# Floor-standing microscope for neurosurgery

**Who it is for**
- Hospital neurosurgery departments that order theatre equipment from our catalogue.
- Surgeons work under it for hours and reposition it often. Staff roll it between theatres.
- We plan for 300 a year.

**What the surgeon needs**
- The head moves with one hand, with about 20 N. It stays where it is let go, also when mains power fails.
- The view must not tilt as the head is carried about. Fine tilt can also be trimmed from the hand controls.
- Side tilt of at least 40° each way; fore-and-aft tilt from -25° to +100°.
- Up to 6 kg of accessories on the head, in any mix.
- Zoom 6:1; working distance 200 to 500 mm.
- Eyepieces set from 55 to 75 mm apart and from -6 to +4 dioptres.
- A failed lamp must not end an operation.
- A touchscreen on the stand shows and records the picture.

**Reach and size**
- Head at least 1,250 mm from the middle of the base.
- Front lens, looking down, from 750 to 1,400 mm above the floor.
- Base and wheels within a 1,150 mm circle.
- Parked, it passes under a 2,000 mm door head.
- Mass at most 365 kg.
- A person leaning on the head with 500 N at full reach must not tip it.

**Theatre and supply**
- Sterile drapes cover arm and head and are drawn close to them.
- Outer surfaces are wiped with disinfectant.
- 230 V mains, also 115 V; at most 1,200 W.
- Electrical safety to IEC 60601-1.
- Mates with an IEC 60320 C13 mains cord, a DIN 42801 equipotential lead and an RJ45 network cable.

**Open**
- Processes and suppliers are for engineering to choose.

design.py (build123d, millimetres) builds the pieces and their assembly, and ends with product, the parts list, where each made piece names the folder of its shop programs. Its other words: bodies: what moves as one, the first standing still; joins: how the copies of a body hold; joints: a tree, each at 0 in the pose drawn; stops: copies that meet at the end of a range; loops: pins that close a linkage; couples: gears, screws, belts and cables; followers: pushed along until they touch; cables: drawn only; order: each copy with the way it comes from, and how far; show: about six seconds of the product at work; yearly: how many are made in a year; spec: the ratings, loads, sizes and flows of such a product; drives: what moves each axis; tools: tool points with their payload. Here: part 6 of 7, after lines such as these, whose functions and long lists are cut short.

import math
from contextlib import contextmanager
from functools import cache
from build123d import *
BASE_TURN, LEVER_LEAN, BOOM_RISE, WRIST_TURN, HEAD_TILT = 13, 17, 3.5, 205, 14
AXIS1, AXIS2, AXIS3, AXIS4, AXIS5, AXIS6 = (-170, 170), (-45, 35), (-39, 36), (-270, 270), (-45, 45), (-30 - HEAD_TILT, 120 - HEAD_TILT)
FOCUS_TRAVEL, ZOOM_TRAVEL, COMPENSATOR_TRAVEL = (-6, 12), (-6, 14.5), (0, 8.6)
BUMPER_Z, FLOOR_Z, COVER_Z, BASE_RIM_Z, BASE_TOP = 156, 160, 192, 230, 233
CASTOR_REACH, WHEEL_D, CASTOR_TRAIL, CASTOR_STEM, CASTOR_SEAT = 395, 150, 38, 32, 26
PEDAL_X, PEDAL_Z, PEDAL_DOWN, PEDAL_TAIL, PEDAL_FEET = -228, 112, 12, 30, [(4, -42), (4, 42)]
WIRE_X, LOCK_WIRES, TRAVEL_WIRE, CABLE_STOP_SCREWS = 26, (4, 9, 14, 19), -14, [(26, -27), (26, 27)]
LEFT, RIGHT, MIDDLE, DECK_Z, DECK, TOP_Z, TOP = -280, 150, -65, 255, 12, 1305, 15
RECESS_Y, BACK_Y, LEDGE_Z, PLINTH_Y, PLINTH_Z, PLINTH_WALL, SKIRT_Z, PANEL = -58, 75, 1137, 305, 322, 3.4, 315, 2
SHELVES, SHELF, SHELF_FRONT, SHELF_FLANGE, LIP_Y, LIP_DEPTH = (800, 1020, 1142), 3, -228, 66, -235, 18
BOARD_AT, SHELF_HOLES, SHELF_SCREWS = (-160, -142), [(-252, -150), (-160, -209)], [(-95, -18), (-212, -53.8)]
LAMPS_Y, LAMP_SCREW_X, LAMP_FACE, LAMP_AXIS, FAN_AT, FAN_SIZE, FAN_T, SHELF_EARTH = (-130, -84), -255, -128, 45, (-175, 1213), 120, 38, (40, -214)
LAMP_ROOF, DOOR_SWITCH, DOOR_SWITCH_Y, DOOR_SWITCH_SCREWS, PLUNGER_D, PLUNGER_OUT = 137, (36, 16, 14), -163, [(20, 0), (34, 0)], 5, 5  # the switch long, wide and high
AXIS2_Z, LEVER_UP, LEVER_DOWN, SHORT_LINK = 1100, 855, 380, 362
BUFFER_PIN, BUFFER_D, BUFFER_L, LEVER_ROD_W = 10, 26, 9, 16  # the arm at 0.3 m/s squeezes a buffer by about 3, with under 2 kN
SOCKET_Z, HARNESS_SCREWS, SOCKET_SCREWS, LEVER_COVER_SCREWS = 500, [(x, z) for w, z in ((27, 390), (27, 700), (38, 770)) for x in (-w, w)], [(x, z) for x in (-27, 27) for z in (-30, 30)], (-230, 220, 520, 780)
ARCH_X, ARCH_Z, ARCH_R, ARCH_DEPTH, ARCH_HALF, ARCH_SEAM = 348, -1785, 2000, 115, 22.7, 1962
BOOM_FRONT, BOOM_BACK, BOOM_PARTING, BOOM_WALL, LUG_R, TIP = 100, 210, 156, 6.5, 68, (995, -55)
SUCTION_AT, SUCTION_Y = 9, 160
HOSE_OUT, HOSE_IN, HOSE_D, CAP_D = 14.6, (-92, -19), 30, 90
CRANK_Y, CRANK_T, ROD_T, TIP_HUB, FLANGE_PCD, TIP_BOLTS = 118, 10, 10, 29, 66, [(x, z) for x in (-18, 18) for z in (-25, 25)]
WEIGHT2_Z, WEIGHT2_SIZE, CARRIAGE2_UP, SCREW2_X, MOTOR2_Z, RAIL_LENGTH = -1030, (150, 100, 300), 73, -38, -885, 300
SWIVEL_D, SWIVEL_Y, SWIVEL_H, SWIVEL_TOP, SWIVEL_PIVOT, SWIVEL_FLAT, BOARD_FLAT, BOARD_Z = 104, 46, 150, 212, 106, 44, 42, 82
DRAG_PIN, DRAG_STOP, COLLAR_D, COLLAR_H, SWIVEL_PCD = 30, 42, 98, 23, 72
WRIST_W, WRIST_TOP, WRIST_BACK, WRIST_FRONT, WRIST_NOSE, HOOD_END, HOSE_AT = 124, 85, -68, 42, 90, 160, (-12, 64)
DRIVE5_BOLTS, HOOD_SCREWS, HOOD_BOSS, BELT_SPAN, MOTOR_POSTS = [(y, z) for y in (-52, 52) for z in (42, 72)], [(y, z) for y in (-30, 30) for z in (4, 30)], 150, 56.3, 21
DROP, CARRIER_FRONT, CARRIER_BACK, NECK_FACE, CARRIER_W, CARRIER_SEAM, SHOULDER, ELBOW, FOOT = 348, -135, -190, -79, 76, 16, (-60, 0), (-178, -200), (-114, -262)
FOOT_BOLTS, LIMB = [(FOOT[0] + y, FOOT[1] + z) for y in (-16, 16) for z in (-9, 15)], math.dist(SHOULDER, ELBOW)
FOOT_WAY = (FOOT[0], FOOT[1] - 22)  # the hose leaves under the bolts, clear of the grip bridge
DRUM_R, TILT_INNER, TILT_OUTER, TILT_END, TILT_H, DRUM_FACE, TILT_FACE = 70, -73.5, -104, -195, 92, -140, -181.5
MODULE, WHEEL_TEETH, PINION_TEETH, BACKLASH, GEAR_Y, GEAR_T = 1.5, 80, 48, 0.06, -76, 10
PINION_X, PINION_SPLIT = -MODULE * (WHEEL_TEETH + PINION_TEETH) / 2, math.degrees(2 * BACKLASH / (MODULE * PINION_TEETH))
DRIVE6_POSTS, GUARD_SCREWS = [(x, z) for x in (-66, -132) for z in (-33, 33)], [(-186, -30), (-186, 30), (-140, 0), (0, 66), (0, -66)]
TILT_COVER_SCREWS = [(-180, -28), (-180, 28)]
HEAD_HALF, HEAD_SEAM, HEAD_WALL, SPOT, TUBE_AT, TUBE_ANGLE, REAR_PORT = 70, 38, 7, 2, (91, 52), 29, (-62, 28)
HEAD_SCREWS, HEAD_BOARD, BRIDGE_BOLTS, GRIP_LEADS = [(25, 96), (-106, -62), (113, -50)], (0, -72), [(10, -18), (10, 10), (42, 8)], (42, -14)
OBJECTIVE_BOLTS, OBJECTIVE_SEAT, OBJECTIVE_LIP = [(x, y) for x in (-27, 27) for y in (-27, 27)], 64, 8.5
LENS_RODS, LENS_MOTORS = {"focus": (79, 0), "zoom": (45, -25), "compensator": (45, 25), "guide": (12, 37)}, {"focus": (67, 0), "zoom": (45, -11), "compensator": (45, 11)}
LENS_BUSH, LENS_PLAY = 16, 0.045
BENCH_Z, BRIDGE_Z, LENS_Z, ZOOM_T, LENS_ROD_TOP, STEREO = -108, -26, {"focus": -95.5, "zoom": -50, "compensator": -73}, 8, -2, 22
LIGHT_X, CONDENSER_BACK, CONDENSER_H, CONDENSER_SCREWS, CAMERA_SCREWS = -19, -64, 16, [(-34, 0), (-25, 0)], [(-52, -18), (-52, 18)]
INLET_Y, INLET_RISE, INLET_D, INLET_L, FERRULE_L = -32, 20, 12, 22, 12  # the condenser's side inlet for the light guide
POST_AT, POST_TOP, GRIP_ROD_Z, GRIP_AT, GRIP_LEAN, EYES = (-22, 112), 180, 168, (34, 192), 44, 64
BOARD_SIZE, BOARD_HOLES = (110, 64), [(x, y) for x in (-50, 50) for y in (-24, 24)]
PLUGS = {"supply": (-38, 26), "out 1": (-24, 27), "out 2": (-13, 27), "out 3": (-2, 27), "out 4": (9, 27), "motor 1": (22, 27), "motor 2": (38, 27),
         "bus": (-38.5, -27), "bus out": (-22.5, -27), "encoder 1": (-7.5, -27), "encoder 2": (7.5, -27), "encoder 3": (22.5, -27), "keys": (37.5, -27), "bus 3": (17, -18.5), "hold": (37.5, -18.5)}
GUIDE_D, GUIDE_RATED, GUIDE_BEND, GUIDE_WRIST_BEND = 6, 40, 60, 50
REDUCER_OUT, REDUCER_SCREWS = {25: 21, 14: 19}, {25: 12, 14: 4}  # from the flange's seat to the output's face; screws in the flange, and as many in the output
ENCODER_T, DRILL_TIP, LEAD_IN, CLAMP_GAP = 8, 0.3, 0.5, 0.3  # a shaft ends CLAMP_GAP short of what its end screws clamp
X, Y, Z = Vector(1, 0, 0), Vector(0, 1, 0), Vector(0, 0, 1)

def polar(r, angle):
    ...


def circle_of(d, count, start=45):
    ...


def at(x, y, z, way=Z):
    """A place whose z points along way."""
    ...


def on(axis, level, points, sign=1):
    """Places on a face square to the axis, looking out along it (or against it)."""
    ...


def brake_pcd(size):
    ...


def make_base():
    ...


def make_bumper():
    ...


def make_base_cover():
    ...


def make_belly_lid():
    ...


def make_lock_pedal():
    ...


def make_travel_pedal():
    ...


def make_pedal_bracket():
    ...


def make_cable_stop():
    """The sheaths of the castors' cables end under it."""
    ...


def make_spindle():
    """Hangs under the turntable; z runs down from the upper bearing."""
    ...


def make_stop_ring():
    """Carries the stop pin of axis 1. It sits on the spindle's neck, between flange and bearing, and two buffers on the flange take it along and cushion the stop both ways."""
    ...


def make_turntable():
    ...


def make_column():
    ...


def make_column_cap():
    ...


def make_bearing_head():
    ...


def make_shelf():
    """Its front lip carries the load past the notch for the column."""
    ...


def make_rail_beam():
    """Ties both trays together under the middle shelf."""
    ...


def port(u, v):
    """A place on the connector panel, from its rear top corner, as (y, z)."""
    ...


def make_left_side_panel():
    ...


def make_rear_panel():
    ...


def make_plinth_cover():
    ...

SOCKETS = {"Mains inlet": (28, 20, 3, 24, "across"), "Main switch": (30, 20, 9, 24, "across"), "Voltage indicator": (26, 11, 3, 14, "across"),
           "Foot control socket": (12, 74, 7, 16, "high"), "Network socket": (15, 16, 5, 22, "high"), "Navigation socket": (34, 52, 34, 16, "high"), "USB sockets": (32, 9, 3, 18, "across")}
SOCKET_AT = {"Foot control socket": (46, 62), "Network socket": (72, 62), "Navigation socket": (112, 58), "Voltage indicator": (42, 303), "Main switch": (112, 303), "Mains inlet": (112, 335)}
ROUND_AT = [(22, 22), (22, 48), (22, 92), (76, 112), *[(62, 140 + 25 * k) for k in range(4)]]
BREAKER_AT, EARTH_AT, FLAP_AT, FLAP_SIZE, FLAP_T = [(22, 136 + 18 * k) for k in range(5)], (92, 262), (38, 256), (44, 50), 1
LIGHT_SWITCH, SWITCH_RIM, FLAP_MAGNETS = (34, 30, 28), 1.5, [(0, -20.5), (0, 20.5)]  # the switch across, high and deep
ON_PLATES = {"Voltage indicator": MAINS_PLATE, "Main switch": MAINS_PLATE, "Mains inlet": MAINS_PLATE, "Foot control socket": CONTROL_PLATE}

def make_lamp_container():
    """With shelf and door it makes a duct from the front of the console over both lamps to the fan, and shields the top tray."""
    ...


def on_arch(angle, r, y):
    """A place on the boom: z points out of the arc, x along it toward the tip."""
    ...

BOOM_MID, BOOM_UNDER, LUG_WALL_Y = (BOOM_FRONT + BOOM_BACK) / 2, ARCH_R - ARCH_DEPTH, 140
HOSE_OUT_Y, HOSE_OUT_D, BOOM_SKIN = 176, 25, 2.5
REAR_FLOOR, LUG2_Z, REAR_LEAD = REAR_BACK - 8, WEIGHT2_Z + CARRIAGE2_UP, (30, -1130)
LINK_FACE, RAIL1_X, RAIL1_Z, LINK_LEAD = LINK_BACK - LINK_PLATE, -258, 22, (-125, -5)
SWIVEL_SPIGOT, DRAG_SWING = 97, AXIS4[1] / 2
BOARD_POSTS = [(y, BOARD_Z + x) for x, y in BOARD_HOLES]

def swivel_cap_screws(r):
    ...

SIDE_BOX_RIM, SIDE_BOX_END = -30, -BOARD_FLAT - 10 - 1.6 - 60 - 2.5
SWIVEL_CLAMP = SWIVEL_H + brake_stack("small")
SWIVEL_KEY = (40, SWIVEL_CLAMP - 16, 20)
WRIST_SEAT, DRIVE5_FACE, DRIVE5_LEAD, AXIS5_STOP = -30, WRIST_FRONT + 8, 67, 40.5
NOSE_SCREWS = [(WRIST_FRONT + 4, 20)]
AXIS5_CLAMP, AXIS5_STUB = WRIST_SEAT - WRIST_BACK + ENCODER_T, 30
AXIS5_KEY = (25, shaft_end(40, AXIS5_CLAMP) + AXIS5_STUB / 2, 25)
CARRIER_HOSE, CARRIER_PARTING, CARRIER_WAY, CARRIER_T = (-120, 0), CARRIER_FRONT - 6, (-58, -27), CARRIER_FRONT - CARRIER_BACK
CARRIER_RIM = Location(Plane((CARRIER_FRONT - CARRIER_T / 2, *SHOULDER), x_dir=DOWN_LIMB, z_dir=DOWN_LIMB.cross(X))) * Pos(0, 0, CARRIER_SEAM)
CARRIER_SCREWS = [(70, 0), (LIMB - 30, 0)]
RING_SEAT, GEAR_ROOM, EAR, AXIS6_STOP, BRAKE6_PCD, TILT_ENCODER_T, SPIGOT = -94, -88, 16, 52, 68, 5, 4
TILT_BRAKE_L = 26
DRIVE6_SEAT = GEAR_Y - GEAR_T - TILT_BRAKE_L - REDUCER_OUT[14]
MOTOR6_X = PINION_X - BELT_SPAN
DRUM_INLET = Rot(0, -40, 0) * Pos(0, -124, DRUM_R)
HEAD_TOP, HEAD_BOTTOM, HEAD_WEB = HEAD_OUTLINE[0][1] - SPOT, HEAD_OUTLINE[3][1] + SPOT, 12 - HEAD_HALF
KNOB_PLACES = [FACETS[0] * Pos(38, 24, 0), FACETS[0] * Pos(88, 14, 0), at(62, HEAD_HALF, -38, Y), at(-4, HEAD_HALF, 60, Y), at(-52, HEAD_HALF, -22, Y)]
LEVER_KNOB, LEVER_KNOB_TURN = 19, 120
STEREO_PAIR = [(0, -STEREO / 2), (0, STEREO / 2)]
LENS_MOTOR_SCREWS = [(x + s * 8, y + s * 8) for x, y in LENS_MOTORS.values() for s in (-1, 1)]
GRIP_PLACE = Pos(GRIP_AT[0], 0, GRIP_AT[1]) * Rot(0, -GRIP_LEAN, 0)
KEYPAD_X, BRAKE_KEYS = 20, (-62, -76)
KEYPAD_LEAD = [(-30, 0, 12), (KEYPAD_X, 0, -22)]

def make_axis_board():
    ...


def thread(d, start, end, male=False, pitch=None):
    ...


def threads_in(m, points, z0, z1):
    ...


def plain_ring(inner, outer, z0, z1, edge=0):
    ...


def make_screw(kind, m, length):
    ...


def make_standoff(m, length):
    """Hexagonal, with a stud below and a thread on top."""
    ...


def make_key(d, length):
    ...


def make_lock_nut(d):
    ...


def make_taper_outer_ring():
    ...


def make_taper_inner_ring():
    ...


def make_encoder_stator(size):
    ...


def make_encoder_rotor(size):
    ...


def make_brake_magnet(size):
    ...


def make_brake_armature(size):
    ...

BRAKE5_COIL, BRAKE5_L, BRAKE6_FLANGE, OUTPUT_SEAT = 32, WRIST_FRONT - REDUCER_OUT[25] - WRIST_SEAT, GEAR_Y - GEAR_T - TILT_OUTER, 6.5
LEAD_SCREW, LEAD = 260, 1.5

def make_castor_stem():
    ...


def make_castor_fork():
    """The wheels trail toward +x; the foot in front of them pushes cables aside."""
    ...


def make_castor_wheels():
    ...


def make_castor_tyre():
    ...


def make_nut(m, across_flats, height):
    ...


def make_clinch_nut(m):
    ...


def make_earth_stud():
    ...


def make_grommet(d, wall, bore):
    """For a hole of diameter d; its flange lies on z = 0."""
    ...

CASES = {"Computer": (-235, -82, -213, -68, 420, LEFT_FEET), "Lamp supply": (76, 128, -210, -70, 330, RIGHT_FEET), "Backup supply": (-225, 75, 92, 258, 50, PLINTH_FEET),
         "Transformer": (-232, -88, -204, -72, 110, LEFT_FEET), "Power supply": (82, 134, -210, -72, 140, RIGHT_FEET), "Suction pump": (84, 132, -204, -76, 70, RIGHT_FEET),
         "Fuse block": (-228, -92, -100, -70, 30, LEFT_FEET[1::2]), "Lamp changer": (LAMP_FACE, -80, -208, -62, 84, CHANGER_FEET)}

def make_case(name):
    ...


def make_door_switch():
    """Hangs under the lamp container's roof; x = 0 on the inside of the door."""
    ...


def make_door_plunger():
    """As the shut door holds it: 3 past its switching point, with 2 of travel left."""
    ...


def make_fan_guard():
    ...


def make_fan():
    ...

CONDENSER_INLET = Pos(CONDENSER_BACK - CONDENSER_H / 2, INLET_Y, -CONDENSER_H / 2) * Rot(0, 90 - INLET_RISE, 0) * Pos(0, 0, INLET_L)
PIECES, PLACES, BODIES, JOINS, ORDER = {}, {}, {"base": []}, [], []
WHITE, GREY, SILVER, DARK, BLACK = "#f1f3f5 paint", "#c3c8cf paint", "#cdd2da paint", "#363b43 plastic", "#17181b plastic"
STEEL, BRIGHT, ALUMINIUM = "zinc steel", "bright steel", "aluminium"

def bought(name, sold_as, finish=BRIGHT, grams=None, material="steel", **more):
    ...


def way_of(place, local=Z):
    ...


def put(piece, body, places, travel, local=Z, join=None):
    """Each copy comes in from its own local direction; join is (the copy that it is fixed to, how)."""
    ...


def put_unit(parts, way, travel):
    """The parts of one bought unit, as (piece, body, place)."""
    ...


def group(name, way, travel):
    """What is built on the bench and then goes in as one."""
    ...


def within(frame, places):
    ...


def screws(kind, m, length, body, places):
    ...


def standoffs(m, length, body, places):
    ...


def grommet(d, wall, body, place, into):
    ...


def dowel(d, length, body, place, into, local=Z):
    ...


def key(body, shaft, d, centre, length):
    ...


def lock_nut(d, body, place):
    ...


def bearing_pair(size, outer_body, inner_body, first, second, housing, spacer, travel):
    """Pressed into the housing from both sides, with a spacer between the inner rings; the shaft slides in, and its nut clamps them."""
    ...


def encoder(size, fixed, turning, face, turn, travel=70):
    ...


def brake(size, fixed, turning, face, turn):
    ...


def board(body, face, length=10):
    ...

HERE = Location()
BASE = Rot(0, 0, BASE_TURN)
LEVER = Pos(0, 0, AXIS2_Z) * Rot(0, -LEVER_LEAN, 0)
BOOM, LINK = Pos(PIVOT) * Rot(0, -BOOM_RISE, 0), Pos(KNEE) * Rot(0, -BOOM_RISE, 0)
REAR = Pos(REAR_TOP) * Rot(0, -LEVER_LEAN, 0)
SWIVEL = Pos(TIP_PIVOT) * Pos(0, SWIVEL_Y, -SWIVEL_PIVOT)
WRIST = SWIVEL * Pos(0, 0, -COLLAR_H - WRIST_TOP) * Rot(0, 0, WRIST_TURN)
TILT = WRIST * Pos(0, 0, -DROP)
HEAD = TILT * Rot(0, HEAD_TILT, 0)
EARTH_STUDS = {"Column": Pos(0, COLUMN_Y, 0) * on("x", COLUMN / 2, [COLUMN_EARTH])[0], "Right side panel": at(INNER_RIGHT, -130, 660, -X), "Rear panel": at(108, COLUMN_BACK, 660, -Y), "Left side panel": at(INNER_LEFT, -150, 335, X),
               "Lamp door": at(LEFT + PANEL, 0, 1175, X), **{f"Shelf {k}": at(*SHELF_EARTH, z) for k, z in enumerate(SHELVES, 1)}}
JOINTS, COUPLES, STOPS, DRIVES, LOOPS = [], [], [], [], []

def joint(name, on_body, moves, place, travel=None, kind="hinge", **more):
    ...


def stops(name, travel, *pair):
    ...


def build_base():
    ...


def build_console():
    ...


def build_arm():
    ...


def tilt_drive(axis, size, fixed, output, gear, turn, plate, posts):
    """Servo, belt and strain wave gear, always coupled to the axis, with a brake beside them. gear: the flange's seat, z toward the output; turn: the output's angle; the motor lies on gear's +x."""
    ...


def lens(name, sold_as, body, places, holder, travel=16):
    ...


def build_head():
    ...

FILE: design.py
def build_optics():
    """Goes into the head once that is screwed on."""
    with group("optics", way_of(HEAD, Y), 90):
        base = put("Optics base", "head", HEAD * Pos(0, 0, BENCH_Z), 0)
        rods = [dowel(6, 90, "head", HEAD * Pos(x, y, BENCH_Z), base) for x, y in LENS_RODS.values()]
        for name, sold_as, spots, floor in (("focus", "achromat 54, focusing group", [(0, 0)], 2), ("compensator", "achromat 18, f 43, zoom group", STEREO_PAIR, 1), ("zoom", "negative achromat 12, f -10, zoom variator", STEREO_PAIR, 1)):
            with group(f"{name} slide", way_of(HEAD), BRIDGE_Z + 20 - LENS_Z[name]):
                place, bush = HEAD * Pos(0, 0, LENS_Z[name]), bought("Slide bush", f"sintered bronze bush 6 x 10 x {LENS_BUSH}", "bronze", 5.3, "bronze")
                holder = put(f"{name.title()} carrier", name, place, 0)
                put(bush, name, place * Pos(*LENS_RODS[name], (ZOOM_T - LENS_BUSH) * (name == "zoom")), 20, Z, (holder, "press"))
                lens(f"{name.title()} lens", sold_as, name, within(place, on("z", floor, spots)), holder)
        with group("optics bridge", way_of(HEAD), 90):
            under, top = HEAD * Pos(0, 0, BRIDGE_Z), HEAD * Pos(0, 0, BRIDGE_Z + 8)
            bridge = put("Optics bridge", "head", under, 0)
            lens("Compensator lens", "achromat 18, f 43, zoom group", "head", within(under, on("z", 6, STEREO_PAIR, -1)), bridge)
            for (name, (x, y)), travel in zip(LENS_MOTORS.items(), (FOCUS_TRAVEL, ZOOM_TRAVEL, COMPENSATOR_TRAVEL)):
                sold_as, z = f"linear stepper actuator 20 mm, 24 V 0.5 A, with end stops{' and bus driver' * (name == 'focus')}, for the {name}", LENS_Z[name]
                pair = put_unit([(bought(f"{name.title()} motor", sold_as, "blackened steel", 60, threads=threads_in(2, [(-8, -8), (8, 8)], 0, 5)), "head", top * Pos(x, y, 0)),
                                 (bought(f"{name.title()} rod", sold_as, threads=[thread(3, (0, 0, z + 2), (0, 0, z + ZOOM_T), True)]), name, HEAD * Pos(x, y, 0))], way_of(HEAD), 80)
                joint(name, "head", name, HEAD * Pos(*LENS_RODS[name], z), travel, "slide")
                DRIVES.append({"joint": name, "by": pair, "rated": 30, "peak": 40, "speed": 6})  # its screw locks itself
            screws("Cap screw", 2, 10, "head", within(under, on("z", 2.5, LENS_MOTOR_SCREWS, -1)))
            lens("Prism", "beam splitter and mirror prism", "head", top, bridge)
            put(bought("Camera", "HD-SDI camera and data projection module 24 V 5 W", BLACK, 90, "aluminium", threads=threads_in(3, CAMERA_SCREWS, 0, 6)), "head", top, 10)
            screws("Cap screw", 3, 12, "head", within(under, on("z", 0, CAMERA_SCREWS, -1)))
            put(bought("Condenser", "light guide condenser with field diaphragm, 45 degree mirror, and a side inlet with two prisms and a latching socket", BLACK, 60, "aluminium", threads=threads_in(3, CONDENSER_SCREWS, 0, -5)), "head", under, 10, -Z)
            screws("Cap screw", 3, 12, "head", within(top, on("z", 0, CONDENSER_SCREWS)))
        JOINS.extend([rod, bridge, "press"] for rod in rods)
    under = HEAD * at(0, 0, HEAD_BOTTOM, -Z)
    with group("objective", way_of(under), 10):
        lens("Front lens", "achromat 58, objective", "head", under * at(0, 0, OBJECTIVE_LIP, -Z), put("Objective ring", "head", under, 0))
    screws("Cap screw", 4, 16, "head", within(under, on("z", 5, OBJECTIVE_BOLTS)))
    with group("head cover", way_of(HEAD, Y), 20):
        cover = put("Head cover", "head", HEAD, 0)
        put("Port cap", "head", HEAD * at(0, HEAD_HALF, 0, Y), 8, Z, (cover, "press"))
        sold_as = "rotary encoder with detents and bus output, 24 V, bush M7, knurled 6 mm shaft"
        for k, place in enumerate(within(HEAD, KNOB_PLACES), 1):
            pair = put_unit([(bought("Knob encoder", sold_as, BLACK, 5, "PBT", threads=[thread(7, (0, 0, -2.5), (0, 0, 2.5), True, 0.75)]), "head", place),
                             (bought("Knob shaft", sold_as, grams=2), f"knob {k}", place)], way_of(place, -Z), 12)
            put(bought("Panel nut M7", "panel nut M7 x 0.75", material="brass", threads=[thread(7, (0, 0, 0), (0, 0, 2), pitch=0.75)]), "head", place, 9)
            put("Large knob" if k < 3 else "Small knob" if k < 5 else "Lever knob", f"knob {k}", place * Rot(0, 0, LEVER_KNOB_TURN * (k == 5)), 9, Z, (pair[1], "press"))
            joint(f"knob {k}", "head", f"knob {k}", place)
    screws("Cap screw", 4, 10, "head", within(HEAD, on("y", HEAD_SEAM + 2.5, HEAD_SCREWS)))


def build_wrist():
    shaft4, shaft5 = SWIVEL * Rot(0, 0, WRIST_TURN), WRIST * at(WRIST_BACK, 0, 0, X)
    with group("wrist", -Z, 230):
        housing = put("Wrist housing", "wrist", WRIST, 0)
        seat5 = WRIST * at(WRIST_SEAT, 0, 0, X)
        bearing_pair("6008", "wrist", "carrier", WRIST * at(WRIST_BACK, 0, 0, -X), seat5, housing, "Axis 5 spacer", 90)
        with group("carrier", way_of(WRIST, -X), 110):
            put("Carrier arm", "carrier", WRIST, 0)
            stops("axis 5", AXIS5, dowel(6, 16, "carrier", shaft5 * Pos(0, -AXIS5_STOP, -11), put("Axis 5 shaft", "carrier", shaft5, 10)), housing)
            screws("Countersunk screw", 6, 16, "carrier", within(shaft5, on("z", -4, circle_of(FLANGE_PCD, 6, 0))))
            key("carrier", shaft5, *AXIS5_KEY)
        encoder("small", "wrist", "carrier", seat5, HERE, 90)
        lock_nut(40, "carrier", shaft5 * Pos(0, 0, AXIS5_CLAMP))
        put(bought("Tilt brake 25 magnet", "spring-applied multi-disc brake 75 N m, 24 V 16 W, 94 across", "blackened steel", 850), "wrist", seat5, 80)
        screws("Cap screw", 4, 45, "wrist", within(seat5, on("z", ENCODER_T + BRAKE5_COIL - 5, circle_of(brake_pcd("small"), 4))))
        with group("axis 5 drive", way_of(WRIST, X), 70):
            grommet(12, 8, "wrist", WRIST * at(DRIVE5_FACE, 0, DRIVE5_LEAD, X), put("Wrist drive plate", "wrist", WRIST, 0))
            tilt_drive("axis 5", 25, "wrist", "carrier", WRIST * Location(Plane((WRIST_FRONT, 0, 0), x_dir=Z, z_dir=-X)), Rot(0, 0, 45), 8, 37)
        screws("Cap screw", 5, 16, "wrist", within(WRIST, on("x", DRIVE5_FACE, DRIVE5_BOLTS)))
        with group("wrist nose", way_of(WRIST, X), 110):
            put("Motor hood", "wrist", WRIST, 0)
            standoffs(3, HOOD_BOSS - WRIST_NOSE, "wrist", within(WRIST, on("x", HOOD_BOSS, HOOD_SCREWS, -1)))
            put("Wrist nose", "wrist", WRIST, 10, -X)
            screws("Button screw", 3, 8, "wrist", within(WRIST, on("x", WRIST_NOSE - 2.5, HOOD_SCREWS, -1)))
        for sign in (-1, 1):
            screws("Button screw", 3, 8, "wrist", within(WRIST, on("y", sign * WRIST_W / 2, NOSE_SCREWS, sign)))
        shaft = put("Swivel shaft", "wrist", shaft4, 10)
        screws("Countersunk screw", 6, 20, "wrist", within(shaft4, on("z", 9 - COLLAR_H, circle_of(SWIVEL_PCD, 4))))
        inner_pin = dowel(6, 14, "wrist", shaft4 * Pos(DRAG_PIN, 0, -COLLAR_H), shaft)
        drag = put("Drag ring", "drag ring", SWIVEL, 225)
        outer_pin = dowel(6, 18, "drag ring", SWIVEL * Pos(0, -DRAG_STOP, -13), drag)
    top = SWIVEL * Pos(0, 0, SWIVEL_H)
    encoder("small", "level", "wrist", top, Rot(0, 0, WRIST_TURN))
    key("wrist", shaft4, *SWIVEL_KEY)
    pair = brake("small", "level", "wrist", top, Rot(0, 0, WRIST_TURN))
    lock_nut(40, "wrist", shaft4 * Pos(0, 0, SWIVEL_CLAMP))
    put("Swivel cap", "level", SWIVEL, 70)
    screws("Button screw", 3, 8, "level", within(SWIVEL, swivel_cap_screws(SWIVEL_D / 2)))
    face = SWIVEL * Location(Plane((-BOARD_FLAT, 0, BOARD_Z), x_dir=Z, z_dir=-X))
    board("level", face)
    standoffs(3, 60, "level", within(face, on("z", 11.6, BOARD_HOLES)))
    put("Side box", "level", SWIVEL, 100, -X)
    screws("Button screw", 3, 8, "level", within(SWIVEL, on("x", SIDE_BOX_END, BOARD_POSTS, -1)))

    tooth = 360 / WHEEL_TEETH
    pinion_turn = Rot(0, 0, -((180 + HEAD_TILT) % tooth * WHEEL_TEETH + 180) / PINION_TEETH)
    gear, ring_place, wheel_place = TILT * at(PINION_X, DRIVE6_SEAT, 0, Y) * Rot(0, 0, 180), TILT * at(0, RING_SEAT, 0, -Y), HEAD * at(0, -HEAD_HALF, 0, -Y)
    with group("tilt housing", way_of(WRIST, X), 40):
        drum = put("Tilt housing", "carrier", TILT, 0)
        sold_as = "bolted crossed roller bearing 35 x 95 x 15, static 22.3 kN"
        inner_place = HEAD * at(0, RING_SEAT, 0, -Y)
        put_unit([(bought("Tilt bearing outer ring", sold_as, grams=371), "carrier", ring_place),
                  (bought("Tilt bearing inner ring", sold_as, grams=249, threads=threads_in(4, circle_of(45, 8, 0), 0, 15)), "head", inner_place)], way_of(ring_place), 20)
        sold_as = "flat absolute ring encoder 19 bit, 5 V, bore 30, 95 across"
        put_unit([(bought("Tilt encoder stator", sold_as, "green plastic", 35, "FR4"), "carrier", ring_place * Pos(0, 0, 15)),
                  (bought("Tilt encoder rotor", sold_as, ALUMINIUM, 30, "aluminium"), "head", inner_place * Pos(0, 0, 15))], way_of(ring_place), 10)
        screws("Cap screw", 4, 25, "carrier", within(ring_place, on("z", 15 + TILT_ENCODER_T, circle_of(83, 8, 22.5))))
        screws("Cap screw", 4, 10, "head", within(inner_place, on("z", 15 + TILT_ENCODER_T, circle_of(45, 8, 0))))
        standoffs(4, TILT_OUTER - DRIVE6_SEAT, "carrier", within(TILT, on("y", TILT_OUTER, DRIVE6_POSTS, -1)))
        with group("axis 6 drive", way_of(TILT, -Y), 50):
            put("Tilt drive plate", "carrier", TILT, 0)
            tilt_drive("axis 6", 14, "carrier", "axis 6 pinion", gear, pinion_turn, 6, 20)
        screws("Countersunk screw", 3, 25, "carrier", within(TILT, on("y", GEAR_ROOM, [(PINION_X + x, z) for x, z in circle_of(BRAKE6_PCD, 4)])))
        screws("Cap screw", 4, 12, "carrier", within(TILT, on("y", DRIVE6_SEAT - 6, DRIVE6_POSTS, -1)))
        pinion_place = gear * pinion_turn * Pos(0, 0, REDUCER_OUT[14] + TILT_BRAKE_L)
        for z, turn in ((0, -PINION_SPLIT), (GEAR_T / 2, PINION_SPLIT)):
            pinion = put("Tilt pinion", "axis 6 pinion", pinion_place * Pos(0, 0, z) * Rot(0, 0, turn), 20)
        screws("Button screw", 4, 16, "axis 6 pinion", within(pinion_place, on("z", GEAR_T, circle_of(30, 4))))
        with group("tilt wheel", way_of(wheel_place, -Z), 30):
            wheel = put("Tilt wheel", "head", wheel_place, 0)
            stops("axis 6", AXIS6, dowel(6, 16, "head", wheel_place * Pos(AXIS6_STOP, 0, 0.5 - GEAR_Y - HEAD_HALF), wheel), drum)
        put("Gear guard", "carrier", TILT, 10, Y)
        screws("Button screw", 3, 6, "carrier", within(TILT, on("y", TILT_INNER + 1.5, GUARD_SCREWS)))
    screws("Countersunk screw", 6, 25, "carrier", within(WRIST, on("x", CARRIER_FRONT + EAR, FOOT_BOLTS)))
    rim = WRIST * CARRIER_RIM * Pos(0, 0, 0.07)
    put("Carrier cover", "carrier", rim, 10)
    screws("Cap screw", 4, 10, "carrier", within(rim, on("z", 2.5, CARRIER_SCREWS)))
    with group("head", way_of(HEAD, Y), 30):
        build_head()
    screws("Cap screw", 4, 45, "head", within(HEAD, on("y", HEAD_WEB, circle_of(45, 8, 0))))  # from inside, through the wheel, into the bearing's tapped inner ring
    build_optics()
    standoffs(4, 75, "carrier", within(TILT, on("y", TILT_OUTER, TILT_COVER_SCREWS, -1)))
    cover = put("Tilt cover", "carrier", TILT, 80, -Y)
    screws("Button screw", 4, 8, "carrier", within(TILT, on("y", TILT_FACE, TILT_COVER_SCREWS, -1)))
    put("Port cap", "carrier", TILT * at(0, DRUM_FACE, 0, -Y), 8, Z, (cover, "press"))

    joint("axis 4", "level", "wrist", SWIVEL, AXIS4, holds_by=pair)
    joint("drag ring", "level", "drag ring", SWIVEL, (-DRAG_SWING, DRAG_SWING))
    stops("axis 4", AXIS4, outer_pin, "Swivel housing-1")
    # Axes 5 and 6 float by their servos, which carry the weight and yield to the hand that their torque sensors feel; the brakes open only once the servos bear the load
    joint("axis 5", "wrist", "carrier", WRIST * at(WRIST_BACK, 0, 0, -X), AXIS5)
    joint("axis 6", "carrier", "head", TILT * at(0, RING_SEAT, 0, Y), AXIS6)
    joint("axis 6 pinion", "carrier", "axis 6 pinion", gear)
    COUPLES.append({"follows": "axis 6 pinion", "drive": "axis 6", "ratio": -WHEEL_TEETH / PINION_TEETH, "between": [pinion, wheel]})
    return [{"joint": "drag ring", "between": [drag, inner_pin], "pushed": True}]


build_base()
build_console()
build_arm()
FOLLOWERS = build_wrist()


# ---------------------------------------------------------------- cables
def via(body, frame, *points, radius=0):
    return [(body, (frame * Pos(*point)).position, radius) for point in points]


def shifted(points, step):
    return [(body, point + Vector(step), radius) for body, point, radius in points]


def plug(body, frame, name, rise=22):
    """From a board's plug straight up."""
    return via(body, frame, (*PLUGS[name], 2), (*PLUGS[name], rise))


def cable(d, finish, *legs):
    """Straight runs between the points, joined by bends."""
    points = [point for leg in legs for point in leg]
    ways = [(b[1] - a[1]).normalized() for a, b in zip(points, points[1:])]
    runs = [(b[1] - a[1]).length for a, b in zip(points, points[1:])]
    turns = [0] + [math.tan(math.radians(a.get_angle(b)) / 2) for a, b in zip(ways, ways[1:])] + [0]
    wanted = [turn * (point[2] or 3.6 * d) for turn, point in zip(turns, points)]
    room = [min(1, 0.98 * run / max(a + b, 0.01)) for run, a, b in zip(runs, wanted, wanted[1:])]
    through = [(points[0][0], points[0][1], ways[0])]
    for k, (body, point, _) in enumerate(points[1:-1], 1):
        lead = wanted[k] * min(room[k - 1], room[k])
        through += [(body, point - ways[k - 1] * lead, ways[k - 1]), (body, point + ways[k] * lead, ways[k])] if lead > 0.5 else [(body, point, ways[k])]
    through.append((points[-1][0], points[-1][1], ways[-1]))
    return {"d": d, "finish": finish, "through": [[body, [round(v, 2) for v in point], [round(v, 4) for v in way]] for body, point, way in through]}


def inside(*points):
    return via("console", HERE, *points)


def lug(piece, way=Z):
    return [("console", (EARTH_STUDS[piece] * Pos(0, 0, 1.5)).position + 6 * way, 0)]


def behind(name, step=0):
    """From the back of a socket into the room before the computer."""
    y, z = port(*SOCKET_AT[name])
    return inside((LEFT + SOCKETS[name][3] - PANEL * (name in ON_PLATES), y + step, z), (-241, y + step, z))


def breaker(number, pole):
    y, z = port(*BREAKER_AT[number - 1])
    return inside((LEFT + 26, y + 2 * pole, z), (-241, y + 2 * pole, z))


def fuse(x, z):
    return inside((x, -85, SHELVES[1] + 25), (x, -85, z))

def console_plug(name, height):
    return plug("console", Pos(*BOARD_AT, SHELVES[1] + 11.6), name, height)


def swivel_plug(name, height):
    return plug("level", SWIVEL * Location(Plane((-BOARD_FLAT - 11.6, 0, BOARD_Z), x_dir=Z, z_dir=-X)), name, height)


def head_plug(name, height=14):
    return plug("head", HEAD * at(HEAD_BOARD[0], HEAD_WEB + 7.6, HEAD_BOARD[1], Y), name, height)


def through_axis_2(x, z, y=262):
    """From the duct behind the front panel, through column and shaft, into the lever."""
    return inside((x - 60, -252, AXIS2_Z + z - 20), (x, -252, AXIS2_Z + z), (x, 150, AXIS2_Z + z)) + via("lever", Pos(0, 0, AXIS2_Z), (x, y, z))


def to_axis_1(side):
    """Down the duct, under the column's back and through the spindle."""
    return inside((-76, -240 + side, 700), (-76, -240 + side, 300 + side), (-76, side, 300 + side), (0, side, 300 + side), (0, side, 200)) + via("base", HERE, (0, side, 77))


MAINS, LEAD, GUIDE, HOSE, EARTH = "grey rubber", "black rubber", "#50555c rubber", "#6f757e rubber", "green rubber"
HOSE_BEND = 3.2 * HOSE_D
HOSE_BOW = 160  # the lever's hose bows to the front, which gives it and its leads the length for the parked arm
LEVER_HOSE = (via("lever", LEVER, (0, 132, SOCKET_Z + 33), (0, 132, SOCKET_Z + 95), (-128, 132 - HOSE_BOW, SOCKET_Z + 195), radius=HOSE_BEND)
              + via("boom", BOOM, (HOSE_IN[0], 132, HOSE_IN[1] - 50), (HOSE_IN[0], 132, HOSE_IN[1]), radius=HOSE_BEND))
BOOM_HOSE = (via("boom", BOOM * on_arch(HOSE_OUT, ARCH_R, HOSE_OUT_Y), (0, 0, 0), (0, 0, 80), radius=HOSE_BEND)
             + via("level", SWIVEL, (0, 0, SWIVEL_TOP + 170), (0, 0, SWIVEL_TOP), radius=HOSE_BEND))
WRIST_HOSE = (via("wrist", WRIST, (HOSE_AT[0], WRIST_W / 2, HOSE_AT[1]), (HOSE_AT[0], 128, HOSE_AT[1]), radius=HOSE_BEND)
              + via("carrier", WRIST, (CARRIER_HOSE[0], 128, CARRIER_HOSE[1]), (CARRIER_HOSE[0], 31, CARRIER_HOSE[1]), radius=HOSE_BEND))
FOOT_HOSE = via("carrier", WRIST, (CARRIER_FRONT + EAR, *FOOT_WAY)) + via("carrier", TILT * DRUM_INLET, (0, 4, 16), (0, -1, -9), radius=GUIDE_WRIST_BEND)


def into_the_boom(x, z, side, behind=0):
    """From axis 2 up the lever; side and behind are its place in the bundle."""
    lever = via("lever", LEVER, (side, 268, 90), (side, 200, 190), (side, 200, SOCKET_Z - 45), (side, 132, SOCKET_Z + 12)) + shifted(LEVER_HOSE[1:-1], way_of(LEVER, X * side))
    return through_axis_2(x, z, 268) + shifted(lever + via("boom", BOOM, (HOSE_IN[0] + side, 132, 30)), Y * behind) + via("boom", BOOM, (HOSE_IN[0] + 8 + side, 141, 84 - behind))


def along_the_boom(y, *angles):
    return [point for angle in angles for point in via("boom", BOOM * on_arch(angle, ARCH_R - 70, y), (0, 0, 0))]


def up_the_arm(x, z, side):
    return into_the_boom(x, z, side) + along_the_boom(HOSE_OUT_Y + side, -9, -1, 7, HOSE_OUT) + shifted(BOOM_HOSE[1:-1], Y * side)


def to_castor(pedal_name, y, turn, r, beside=0):
    """A wire from a pedal's tail to the cable stop, and its sheath from there round the belly, at radius r, to the castor that lies turn degrees away; a second lock's inlet lies beside the first."""
    stop, high, angle = PEDAL_Z - 22, FLOOR_Z - 3, 180 - turn + beside
    way, tail = math.copysign(1, turn), PEDAL_X + WIRE_X
    round_belly = [(*polar(r, 180 - way * step), high) for step in range(30, abs(turn) - 4, 10)]
    return [cable(1.5, BRIGHT, via(pedal_name, BASE, (tail, y, PEDAL_Z + 10), (tail, y, PEDAL_Z - 10)), via("base", BASE, (tail, y, stop + 2), (tail, y, stop))),
            cable(3, LEAD, via("base", BASE, (tail, y, stop), (tail, y, stop - 22), (-r, 55 * way, stop - 22), (*polar(r, 180 - 21 * way), high), *round_belly,
                               (*polar(r + 25, angle), high), (*polar(CASTOR_REACH - 25 + 2 * beside, angle), high)))]


def down_the_wrist(side):
    """From the swivel shaft to the trunnion."""
    limb = [point for u in (48, LIMB - 12) for point in via("carrier", WRIST * CARRIER_RIM, (u, 14, side - 24))]
    return (via("wrist", WRIST, (-9.5, side + 5, WRIST_TOP + 60), (-9.5, side + 5, HOSE_AT[1] - 2), (HOSE_AT[0] + side - 2, 34, HOSE_AT[1]))
            + shifted(WRIST_HOSE[1:-1], way_of(WRIST, X * side)) + via("carrier", WRIST, (CARRIER_HOSE[0] + side, 0, 0), (CARRIER_HOSE[0], CARRIER_WAY[0] + 14, CARRIER_WAY[1] + 8 + side), (-150, CARRIER_WAY[0] - 2, CARRIER_WAY[1] - 2 + side))
            + limb + shifted(via("carrier", WRIST, (-176, *FOOT_WAY)) + FOOT_HOSE[1:-1], way_of(WRIST, (0, -side, side + 4))) + via("carrier", TILT, (side - 5, -126, -side)) + via("head", HEAD, (side - 5, -74, -side)))


def bent(points, radius):
    return [(body, point, radius) for body, point, _ in points]


def light_guide():
    """From the lamp changer to the condenser. It lies loose beside the harness, in wider bends of its own, and slides in the holes and hoses."""
    lamp, duct, hub, (x, z), side = SHELVES[2] + LAMP_AXIS, -298, 292, (8.6, AXIS2_Z - 0.6), 5
    to_lever = (inside((-104, -208, lamp), (-104, duct, lamp), (x, duct, z), (x, 150, z)) + via("lever", HERE, (x, hub, z))
                + via("lever", LEVER, (14, hub, 90), (side + 1, 200, 180), (side + 1, 200, SOCKET_Z - 52), (side + 1, 132, SOCKET_Z + 4)))
    boom = via("boom", BOOM, (HOSE_IN[0] + side, 132, -10), (HOSE_IN[0] + side, 152, 110), (20, HOSE_OUT_Y + side, 140)) + along_the_boom(HOSE_OUT_Y + side, -1, 7, HOSE_OUT)
    wrist = via("wrist", WRIST, (2, -6, WRIST_TOP + 60), (-6, -10, HOSE_AT[1] - 4))
    to_head = (via("carrier", WRIST, (CARRIER_HOSE[0] + 4, -40, -5), (-150, -77, -34)) + via("carrier", WRIST * CARRIER_RIM, (90, 11, -12), (LIMB - 10, -17, 0))
               + via("carrier", WRIST, (-180, FOOT_WAY[0] + 2, FOOT_WAY[1] - 5)) + shifted(FOOT_HOSE[1:-1], way_of(WRIST, Y * -3)) + via("carrier", TILT, (11, -143, 2))
               + via("head", HEAD * Pos(0, 0, BRIDGE_Z) * CONDENSER_INLET, (0, 0, 61), (0, 0, -FERRULE_L)))
    legs = (bent(to_lever, GUIDE_BEND), shifted(LEVER_HOSE[1:-1], way_of(LEVER, X * side)), bent(boom, GUIDE_BEND), shifted(BOOM_HOSE[1:-1], Y * side),
            bent(wrist, GUIDE_WRIST_BEND), bent(shifted(WRIST_HOSE[1:-1], way_of(WRIST, (4, 0, -5))), GUIDE_BEND), bent(to_head, GUIDE_WRIST_BEND))
    sold_as = f"glass-fibre light guide, 4 mm bundle of 50 um fibres in a {GUIDE_D} mm sheath, hot-fused at the lamp's end, least bend radius {GUIDE_RATED}"
    return {**cable(GUIDE_D, GUIDE, *legs), "bought": sold_as}


TO_SWIVEL = inside((-182, -252, 1102)) + up_the_arm(0, -1, 0) + via("level", SWIVEL, (-8, 0, 230), (-8, 0, 202), (-43, 0, 202), (-43, 0, 172), (-80, 0, 170))
TO_HEAD = inside((-196, -252, 1096)) + up_the_arm(-5, 5, -5) + down_the_wrist(-4) + via("head", HEAD, (-9, -45, 4))
KNOB_BACKS = [via("head", HEAD * KNOB_PLACES[k], (0, 0, -9.5), (0, 0, -20)) for k in (2, 1, 0, 4, 3)]

# Supply rails
#   Mains, 230 V 5.2 A or 115 V 10.4 A: inlet, two-pole switch, voltage selector, then a 6 A breaker for each primary of the isolating transformer (in series at 230 V, side by side at 115 V).
#     Live and neutral run as one cable after the switch
#   Isolated 230 V, through three 3 A breakers: the power supply; the lamp supply; the backup supply, which feeds computer and screen.
#   Earth: from the inlet to the pin on the connector panel, and on to a stud of their own on the column, both side panels, the rear panel, the three shelves and the lamp door.
#   24 V 20 A: power supply to the fuse block. 2 A: lamp changer and fan (0.9 A). Through the light-only switch, and each by its own 10 A plug: 7.5 A each, console board (6.1 A) and swivel board (4.4 A); 5 A, head board (4.2 A).
#   Held 24 V, 6 A on each board: out 1 to 3 and bus out get their plus only through a relay, so no brake opens and no servo has power unless a hand holds a brake button or a joystick.
#     Their second poles close the hold line, which works the relays of head and console boards; the console's held 24 V works the swivel board's. No controller lies in this line:
#     each only reads its held 24 V back, and keeps its switches off if a relay has stuck.
#   5 V 1 A: a converter on each board, for its controller and sensors.
# The CAN bus runs from the servo of axis 5 by the swivel, console and head boards to the servo of axis 6, and each servo ends it with 120 ohm. Along the arm it and the hold line share a sheath with the board's supply.
# Console board: out 1 to 3 release the brakes of axes 1 to 3 (1.25, 1.25 and 1 A), out 4 runs the suction pump, motor 1 and 2 move the weights (1.4 A a phase), encoder 1 to 3, bus 3 joins the computer.
# Swivel board: out 1 and 2 release the brakes of axes 4 and 5, out 3 that of the levelling pivot, together with axes 2 and 3; encoder 1 and 2 read axes 4 and 5, encoder 3 the torque of axis 5;
#   bus out feeds its servo, which has its own driver (2.5 A).
# Head board: out 1 releases the brake of axis 6, encoder 1 and 2 read its angle and torque, bus out feeds its servo, out 4 the camera; motor 1 and 2 move zoom and compensator,
#   keys and hold serve both grips, bus 3 the focus drive and the five knobs. A coaxial cable takes the camera's video to the computer.
# The computer dims the light and changes the lamp over by the lamp changer, which cuts the lamp's current if the fan stands or the duct is over 85 C. The fan's 120 m3/h carry 650 W at 16 K.
#   The door switch lies in series with that cut-out, with no controller between: with the lamp door off, neither socket gets current or an ignition pulse.
# The light-only switch cuts every drive and leaves the lamp burning; all brakes shut without current. The weights and lens drives find their zero on their end stops, the weights with the brakes shut.
# The suction pump draws the air out of the drape through a hose to the boom's underside. One pedal works the total locks of all four castors, the other the directional lock of the steering castor.
CABLES = [
    cable(HOSE_D, HOSE, LEVER_HOSE), cable(HOSE_D, HOSE, BOOM_HOSE), cable(HOSE_D - 2, HOSE, WRIST_HOSE), cable(15, HOSE, FOOT_HOSE),
    cable(3, MAINS, behind("Mains inlet"), behind("Main switch")[::-1]),
    cable(3, MAINS, behind("Main switch", 10), behind("Voltage indicator", -8)[::-1]),
    *[cable(3, MAINS, behind("Voltage indicator", step), breaker(number, 1)[::-1]) for number, step in ((4, 2), (5, 8))],
    *[cable(3, MAINS, breaker(number, -1), inside((-241, -130, 600), (x, y, 760), (x, y, z), (-222, y, z))) for number, x, y, z in ((4, -248, -149, 860), (5, -250, -155, 840))],
    cable(3, MAINS, inside((-225, -143, 880), (-253, -144, 880), (-253, -144, 760), (-241, -110, 660)), breaker(1, 1)[::-1]),
    *[cable(2.5, MAINS, breaker(number, 1), breaker(number + 1, 1)[::-1]) for number in (1, 2)],
    cable(4, MAINS, breaker(1, -1), inside((-241, -240, 620), (108, -245, 870), (108, -210, 870))),
    cable(4, MAINS, breaker(2, -1), inside((-241, -262, 575), (95, -262, 560), (95, -210, 560))),
    cable(4, MAINS, breaker(3, -1), inside((-246, -100, 292), (-257, -60, 292), (-257, 40, 292), (-200, 40, 292), (-200, 92, 292))),
    cable(4, MAINS, inside((-180, 92, 292), (-180, -68, 292))),
    cable(2.5, EARTH, behind("Mains inlet", -8), inside((-240, -160, 466), (-266, -160, 466), (LEFT + PANEL + 1.6, -160, 467))),
    cable(2.5, EARTH, lug("Column"), inside((72, -150, 706), (85, -245, 720), (40, -245, SHELVES[0] + 2)), lug("Shelf 1", -Y)),
    *[cable(2.5, EARTH, lug(f"Shelf {k}", -Y), inside((44, -245, SHELVES[k - 1] + 2), (44, -245, SHELVES[k] + 2)), lug(f"Shelf {k + 1}", -Y)) for k in (1, 2)],
    cable(2.5, EARTH, lug("Shelf 3", -Y), inside((36, -240, SHELVES[2] + 2), (-250, -240, 1165), (-250, -205, 1165), (-268, -180, 1165), (-268, -60, 1165), (-260, -20, 1200), (-276, 0, 1195)), lug("Lamp door")),
    cable(2.5, EARTH, lug("Left side panel"), inside((-274, -150, 345), (-244, -150, 350), (-244, -152, 458), (-266, -156, 466), (LEFT + PANEL + 1.6, -156, 468))),
    cable(2.5, EARTH, inside((LEFT + PANEL + 1.6, -165, 470), (-244, -166, 470), (-244, -228, 480), (-244, -228, 715), (85, -228, 715), (85, -150, 715), (72, -150, 706)), lug("Column")),
    cable(2.5, EARTH, lug("Column"), inside((72, -150, 706), (110, -135, 700), (144, -130, 680)), lug("Right side panel")),
    cable(2.5, EARTH, lug("Column"), inside((72, -150, 706), (100, -110, 706), (108, -62, 680)), lug("Rear panel")),
    cable(5, LEAD, inside((115, -210, 540), (115, -278, 540), (115, -278, 900), (-90, -262, 1162), (-90, -208, 1162))),
    cable(5, LEAD, inside((95, -210, 925), (95, -245, 925), (-215, -245, 1064), (-215, -150, 1075)), fuse(-215, 1075)[::-1]),
    cable(6, LEAD, inside(*[(x, y, port(*FLAP_AT)[1] + 8) for x, y in ((-258, port(*FLAP_AT)[0] - LIGHT_SWITCH[0] / 2), (-250, -252))], (-250, -252, 1118)), fuse(-140, 1118)[::-1]),
    cable(4, LEAD, fuse(-198, 1076), console_plug("supply", 45)[::-1]),
    cable(3, LEAD, fuse(-110, 1115), inside((-116, -244, 1118), (-116, -244, 1156), (-116, -208, 1156))),
    cable(3, LEAD, inside((-104, -62, 1190), (-100, 54, 1190), (-115, 54, 1190))),
    cable(3, LEAD, via("console", Pos(0, DOOR_SWITCH_Y - 3, SHELVES[2]), *[(x, 0, LAMP_ROOF - PANEL - DOOR_SWITCH[2] / 2) for x in (LEFT + PANEL + PLUNGER_OUT + DOOR_SWITCH[0], -104)], (-104, 0, PANEL + CASES["Lamp changer"][4]))),
    cable(3, LEAD, inside((-120, -213, 650), (-120, -262, 650), (-120, -262, 1172), (-120, -208, 1172))),
    cable(3, LEAD, console_plug("out 4", 42), inside((-151, -235, 1074), (108, -235, 1060), (108, -204, 1060))),
    cable(6, LEAD, inside((-130, -213, 650), (-130, -290, 650), (-140, -290, 1150), (-140, -250, 1284), (-140, -170, 1284), (-140, -170, 1345)), via("monitor", HERE, (-140, -140, 1390), (-140, -160, 1425), (-140, -232, 1425))),
    cable(4, LEAD, console_plug("bus 3", 20), inside((-124, -238, 1052), (-110, -238, 660), (-110, -213, 660))),
    cable(3, LEAD, inside((-262, -165, 1050), (-248, -165, 1050), (-252, -150, 1030), (-256, -150, 760), (-220, -150, 720), (-220, -150, 687))),
    *[cable(4, LEAD, behind(name)[:1], inside((-235, *port(*SOCKET_AT[name])))) for name in ("Foot control socket", "Network socket", "Navigation socket")],
    cable(3, LEAD, inside((LEFT + 12, *port(*ROUND_AT[0])), (-220, *port(*ROUND_AT[0])), (-220, port(*ROUND_AT[0])[0], 687))),
    *[cable(3, LEAD, inside((LEFT + 14 - PANEL * (spot in ROUND_AT[:3]), *port(*spot)), (-235, *port(*spot)))) for spot in ROUND_AT[1:]],
    cable(3.5, LEAD, console_plug("out 1", 36), inside((-184, -240, 1068)), to_axis_1(3), via("base", HERE, (85, 3, 77), (85, 3, 130), (60, 3, 130))),
    cable(3.5, LEAD, console_plug("encoder 1", 26), inside((-178, -250, 1058)), to_axis_1(-3), via("base", HERE, (95, -3, 77), (95, -3, 152), (71, -3, 152))),
    cable(3, LEAD, console_plug("out 2", 50), inside((-173, -240, 1082), (94, -240, 1170), (94, 45, 1170), (2, 45, 1170), (2, 96, 1170)), via("lever", LEVER, (-30, 104, 60), (-20, 132, 64), (-10, 132, 59))),
    cable(3, LEAD, console_plug("encoder 2", 58), inside((-152, -246, 1090), (100, -246, 1170), (100, 56, 1170), (-2, 56, 1170), (-2, 96, 1170)), via("lever", LEVER, (-40, 108, 63), (-30, 140, 69), (-28, 155, 66))),
    cable(3.5, LEAD, console_plug("out 3", 46), inside((-162, -252, 1078)), through_axis_2(-8, -4), via("lever", LEVER, (-8, 262, -270), (-8, 225, -300), (-8, 225, -331))),
    cable(3.5, LEAD, console_plug("encoder 3", 30), inside((-142, -252, 1062)), through_axis_2(-4, -8), via("lever", LEVER, (0, 262, -240), (0, 205, -292), (0, 205, -319))),
    cable(3.5, LEAD, console_plug("motor 1", 52), inside((-138, -252, 1084)), through_axis_2(2, -9), via("lever", LEVER, (4, 272, -200), (3, 272, -LEVER_DOWN)), via("bottom link", LINK, (3, 200, 0), (3, 114, -3), (-120, 114, -6), (-120, 112, -29))),
    cable(3.5, LEAD, console_plug("motor 2", 38), inside((-122, -252, 1070)), through_axis_2(7, -6), via("lever", LEVER, (10, 276, -200), (-3, 276, -LEVER_DOWN)),
          via("bottom link", LINK, (-3, 200, 0), (-3, 112, 3), (LINK_LEAD[0], 112, LINK_LEAD[1]), (LINK_LEAD[0], 185, LINK_LEAD[1]), (-270, 185, -20)),
          via("rear link", REAR, (REAR_LEAD[0], 185, REAR_LEAD[1]), (REAR_LEAD[0], 246, REAR_LEAD[1]), (REAR_LEAD[0], 246, MOTOR2_Z + 75), (SCREW2_X, 246, MOTOR2_Z + 75), (SCREW2_X, 246, MOTOR2_Z + 48))),
    light_guide(),
    cable(5, LEAD, fuse(-166, 1100), TO_HEAD, via("head", HEAD, (-48, -40, -60)), head_plug("supply", 5)[1:]),
    cable(2.5, LEAD, console_plug("bus", 64), TO_HEAD, head_plug("bus", 4)[1:]),
    cable(4, LEAD, fuse(-182, 1110), TO_SWIVEL, swivel_plug("supply", 30)[::-1]),
    cable(2.5, LEAD, console_plug("bus out", 70), TO_SWIVEL, swivel_plug("bus", 26)[::-1]),
    cable(2, LEAD, inside((-100, -213, 660), (-100, -246, 660), (-100, -246, 1080)), up_the_arm(0, 10, -9), down_the_wrist(0), via("head", HEAD, (-5, -40, 0), (-46, -40, -10), (-46, -23, -10))),
    cable(6, "clear", inside((108, -204, 1075), (108, -252, 1075), (-52, -274, 1078)), into_the_boom(5, 5, 0, -6.5), along_the_boom(SUCTION_Y, -9, -1, 5, SUCTION_AT), via("boom", BOOM * on_arch(SUCTION_AT, BOOM_UNDER + 7, SUCTION_Y), (0, 0, 14))),
    *[run for y, turn in zip(LOCK_WIRES, (-135, -45, 135, 45)) for run in to_castor("lock pedal", y, turn, 196 + y)], *to_castor("travel pedal", TRAVEL_WIRE, -135, 195, 2),
    cable(3, LEAD, swivel_plug("out 1", 20), via("level", SWIVEL, (-74, 4, 168), (-36, 4, 168))),
    cable(2.5, LEAD, swivel_plug("out 3", 26), via("level", SWIVEL, (-80, -4, 174), (-44, -4, 174), (-44, -4, 204), (-7, -4, 204)), shifted(BOOM_HOSE[:0:-1], (-7, -4, 0))[1:],
          via("boom", BOOM * on_arch(HOSE_OUT, ARCH_R - 70, HOSE_OUT_Y - 4), (-7, 0, 0)), via("boom", BOOM * Pos(TIP[0], HOSE_OUT_Y - 10, TIP[1]), (-12, 0, 88), (-12, 0, 38))),
    cable(3, LEAD, swivel_plug("encoder 1", 16), via("level", SWIVEL, (-70, -2, 156), (-47, -2, 156))),
    *[cable(3, LEAD, swivel_plug(name, 32), via("level", SWIVEL, (-86, y, 172), (-42, y, 172), (-42, y, 203), (6, y / 2, 203), (6, y / 2, 100)), via("wrist", WRIST, (6, 3, WRIST_TOP + 30), (0, -6, HOSE_AT[1])), rest)
      for name, y, rest in (("out 2", 6, via("wrist", WRIST, (4, -6, 47))), ("encoder 2", 2, via("wrist", WRIST, (-26, -6, 47))), ("encoder 3", -2, via("wrist", WRIST, (24, -6, 58), (38, -6, 47))),
                            ("bus out", -6, via("wrist", WRIST, (28, 0, DRIVE5_LEAD), (60, 0, DRIVE5_LEAD), (66, 22, 72), (112, 22, 71), (120, 14, 62))))],
    *[cable(2.5, LEAD, head_plug(name), via("head", HEAD, (x, -40, z), (x, -76, z)), via("carrier", TILT, (x, -123, z), *rest))
      for name, x, z, rest in (("out 1", 9, -7, [(-45, -123, -3), (-62, -111, 0)]), ("encoder 1", 5, -10, [(-30, -123, 2), (-40, -114, 0)]), ("encoder 2", -5, 9, [(-50, -123, 6), (-69, -119, 4)]))],
    cable(3, LEAD, head_plug("bus out"), via("head", HEAD, (0, -40, -11), (0, -76, -11)), via("carrier", TILT, (0, -122, -11), (-52, -122, -10), (-72, -118, -25), (PINION_X, -118, -36), (-120, -118, -25), (MOTOR6_X + 14, -118, -8))),
    cable(3, LEAD, head_plug("out 4"), via("head", HEAD, (-56, -40, -60), (-56, -40, -4), (-56, -23, -4))),
    cable(3, LEAD, head_plug("motor 1", 11), via("head", HEAD, (45, -40, -60), (45, -40, -4), (45, -21, -4))),
    cable(3, LEAD, head_plug("motor 2", 11), via("head", HEAD, (62, -42, -80), (90, -25, -40), (90, 16, -4), (55, 16, -4))),
    cable(3, LEAD, head_plug("bus 3", 11), via("head", HEAD, (60, -40, -45), (67, -40, -4), (67, -10, -4))),
    cable(2.5, LEAD, via("head", HEAD, (77, 0, -10), (90, 0, -10), (90, 45, -25)), KNOB_BACKS[0][::-1]),
    *[cable(2.5, LEAD, first, second[::-1]) for first, second in zip(KNOB_BACKS, KNOB_BACKS[1:])],
    *[cable(d, LEAD, head_plug(name, 12), via("head", HEAD, (GRIP_LEADS[0] + 2 * s, -42, 60), (GRIP_LEADS[0] + 2 * s, GRIP_LEADS[1], 85), (GRIP_LEADS[0] + 2 * s, GRIP_LEADS[1], 140), (20, 60 * s, 165)),
            via("head", HEAD * Pos(0, s * POST_AT[1], 0) * GRIP_PLACE, *KEYPAD_LEAD)) for s in (-1, 1) for name, d in (("keys", 3), ("hold", 1.5))],
    *[cable(2.5, LEAD, via("head", HEAD * Pos(0, s * POST_AT[1], 0) * GRIP_PLACE, (-4, 0, z), (KEYPAD_X, 0, z))) for s in (-1, 1) for z in BRAKE_KEYS],
]


def copies(shape, piece):
    return [place * shape for place in PLACES[piece]]


if __name__ == "__main__":
    assembly = Compound(children=[
        *copies(make_base(), "Base"),  # Base
        *copies(make_bumper(), "Bumper"),  # Bumper
        *copies(make_castor_stem(), "Castor stem"),  # Castor stem
        *copies(make_castor_fork(), "Castor fork"),  # Castor fork
        *copies(make_castor_wheels(), "Castor wheels"),  # Castor wheels
        *copies(make_castor_tyre(), "Castor tyre"),  # Castor tyre
        *copies(make_castor_stem(), "Steering castor stem"),  # Steering castor stem
        *copies(make_castor_fork(), "Steering castor fork"),  # Steering castor fork
        *copies(make_castor_wheels(), "Steering castor wheels"),  # Steering castor wheels
        *copies(make_castor_tyre(), "Steering castor tyre"),  # Steering castor tyre
        *copies(make_pedal_bracket(), "Pedal bracket"),  # Pedal bracket
        *copies(make_lock_pedal(), "Lock pedal"),  # Lock pedal
        *copies(make_travel_pedal(), "Travel pedal"),  # Travel pedal
        *copies(plain_ring(10.5, 20, 0, 0.5), "Wave washer M10"),  # Wave washer M10
        *copies(plain_ring(0, 10 + 0.012, 0, 60, 0.4), "Dowel 10x60"),  # Dowel 10x60
        *copies(plain_ring(0, 6 + 0.012, 0, 60, 0.4), "Dowel 6x60"),  # Dowel 6x60
        *copies(make_cable_stop(), "Cable stop"),  # Cable stop
        *copies(make_screw("Button screw", 4, 8), "Button screw M4x8"),  # Button screw M4x8
        *copies(make_screw("Cap screw", 6, 20), "Cap screw M6x20"),  # Cap screw M6x20
        *copies(make_base_cover(), "Base cover"),  # Base cover
        *copies(make_taper_outer_ring(), "Taper bearing cup"),  # Taper bearing cup
        *copies(make_taper_inner_ring(), "Taper bearing cone"),  # Taper bearing cone
        *copies(make_spindle(), "Spindle"),  # Spindle
        *copies(plain_ring(0, 10 + 0.012, 0, 20, 0.4), "Dowel 10x20"),  # Dowel 10x20
        *copies(plain_ring(BUFFER_PIN - 0.3, BUFFER_D, 0, BUFFER_L), "Buffer"),  # Buffer
        *copies(make_stop_ring(), "Stop ring"),  # Stop ring
        *copies(plain_ring(0, 10 + 0.012, 0, 16, 0.4), "Dowel 10x16"),  # Dowel 10x16
        *copies(make_encoder_stator("large"), "Encoder stator large"),  # Encoder stator large
        *copies(make_encoder_rotor("large"), "Encoder rotor large"),  # Encoder rotor large
        *copies(make_key(50, 36), "Key 14x36"),  # Key 14x36
        *copies(make_brake_magnet("large"), "Brake magnet large"),  # Brake magnet large
        *copies(make_brake_armature("large"), "Brake armature large"),  # Brake armature large
        *copies(make_screw("Cap screw", 5, 20), "Cap screw M5x20"),  # Cap screw M5x20
        *copies(make_lock_nut(50), "Lock nut M50"),  # Lock nut M50
        *copies(make_belly_lid(), "Belly lid"),  # Belly lid
        *copies(make_screw("Button screw", 5, 10), "Button screw M5x10"),  # Button screw M5x10
        *copies(make_turntable(), "Turntable"),  # Turntable
        *copies(make_column(), "Column"),  # Column
        *copies(make_column_cap(), "Column cap"),  # Column cap
        *copies(plain_ring(5.3, 10, 0, 0.6), "Earth lock washer"),  # Earth lock washer
        *copies(plain_ring(5.3, 14, 0, 1), "Earth lug"),  # Earth lug
        *copies(make_screw("Cap screw", 5, 10), "Cap screw M5x10"),  # Cap screw M5x10
        *copies(make_case("Computer"), "Computer"),  # Computer
        *copies(make_screw("Cap screw", 4, 16), "Cap screw M4x16"),  # Cap screw M4x16
        *copies(make_case("Lamp supply"), "Lamp supply"),  # Lamp supply
        *copies(make_case("Backup supply"), "Backup supply"),  # Backup supply
        *copies(make_screw("Cap screw", 10, 25), "Cap screw M10x25"),  # Cap screw M10x25
        *copies(make_bearing_head(), "Bearing head"),  # Bearing head
        *copies(make_screw("Cap screw", 8, 25), "Cap screw M8x25"),  # Cap screw M8x25
        *copies(make_standoff(4, 55), "Standoff M4x55"),  # Standoff M4x55
        *copies(make_plinth_cover(), "Plinth cover"),  # Plinth cover
        *copies(make_shelf(), "Shelf"),  # Shelf
        *copies(make_earth_stud(), "Steel earth stud"),  # Steel earth stud
        *copies(make_nut(5, 8, 4.7), "Nut M5"),  # Nut M5
        *copies(make_grommet(22, SHELF, 18), "Grommet 22"),  # Grommet 22

        *copies(make_clinch_nut(6), "Clinch nut M6"),  # Clinch nut M6
        *copies(make_case("Transformer"), "Transformer"),  # Transformer
        *copies(make_screw("Cap screw", 4, 8), "Cap screw M4x8"),  # Cap screw M4x8
        *copies(make_case("Power supply"), "Power supply"),  # Power supply
        *copies(make_case("Suction pump"), "Suction pump"),  # Suction pump
        *copies(make_case("Fuse block"), "Fuse block"),  # Fuse block
        *copies(make_standoff(3, 10), "Standoff M3x10"),  # Standoff M3x10
        *copies(make_axis_board(), "Axis board"),  # Axis board
        *copies(make_screw("Cap screw", 3, 6), "Cap screw M3x6"),  # Cap screw M3x6
        *copies(make_clinch_nut(4), "Clinch nut M4"),  # Clinch nut M4
        *copies(make_lamp_container(), "Lamp container"),  # Lamp container
        *copies(make_door_switch(), "Door switch"),  # Door switch
        *copies(make_door_plunger(), "Door plunger"),  # Door plunger
        *copies(make_case("Lamp changer"), "Lamp changer"),  # Lamp changer
        *copies(make_screw("Cap screw", 4, 10), "Cap screw M4x10"),  # Cap screw M4x10
        *copies(make_rail_beam(), "Rail beam"),  # Rail beam
        *copies(make_rear_panel(), "Rear panel"),  # Rear panel
        *copies(make_earth_stud(), "Earth stud"),  # Earth stud
        *copies(make_fan(), "Fan"),  # Fan
        *copies(make_fan_guard(), "Fan guard"),  # Fan guard
        *copies(make_screw("Cap screw", 4, 50), "Cap screw M4x50"),  # Cap screw M4x50
        *copies(make_nut(4, 7, 3.2), "Nut M4"),  # Nut M4
        *copies(make_screw("Button screw", 4, 10), "Button screw M4x10"),  # Button screw M4x10
        *copies(make_left_side_panel(), "Left side panel"),  # Left side panel
        *copies(make_grommet(16, PANEL, 0), "Hole plug"),  # Hole plug
        *copies(make_clinch_nut(3), "Clinch nut M3"),  # Clinch nut M3
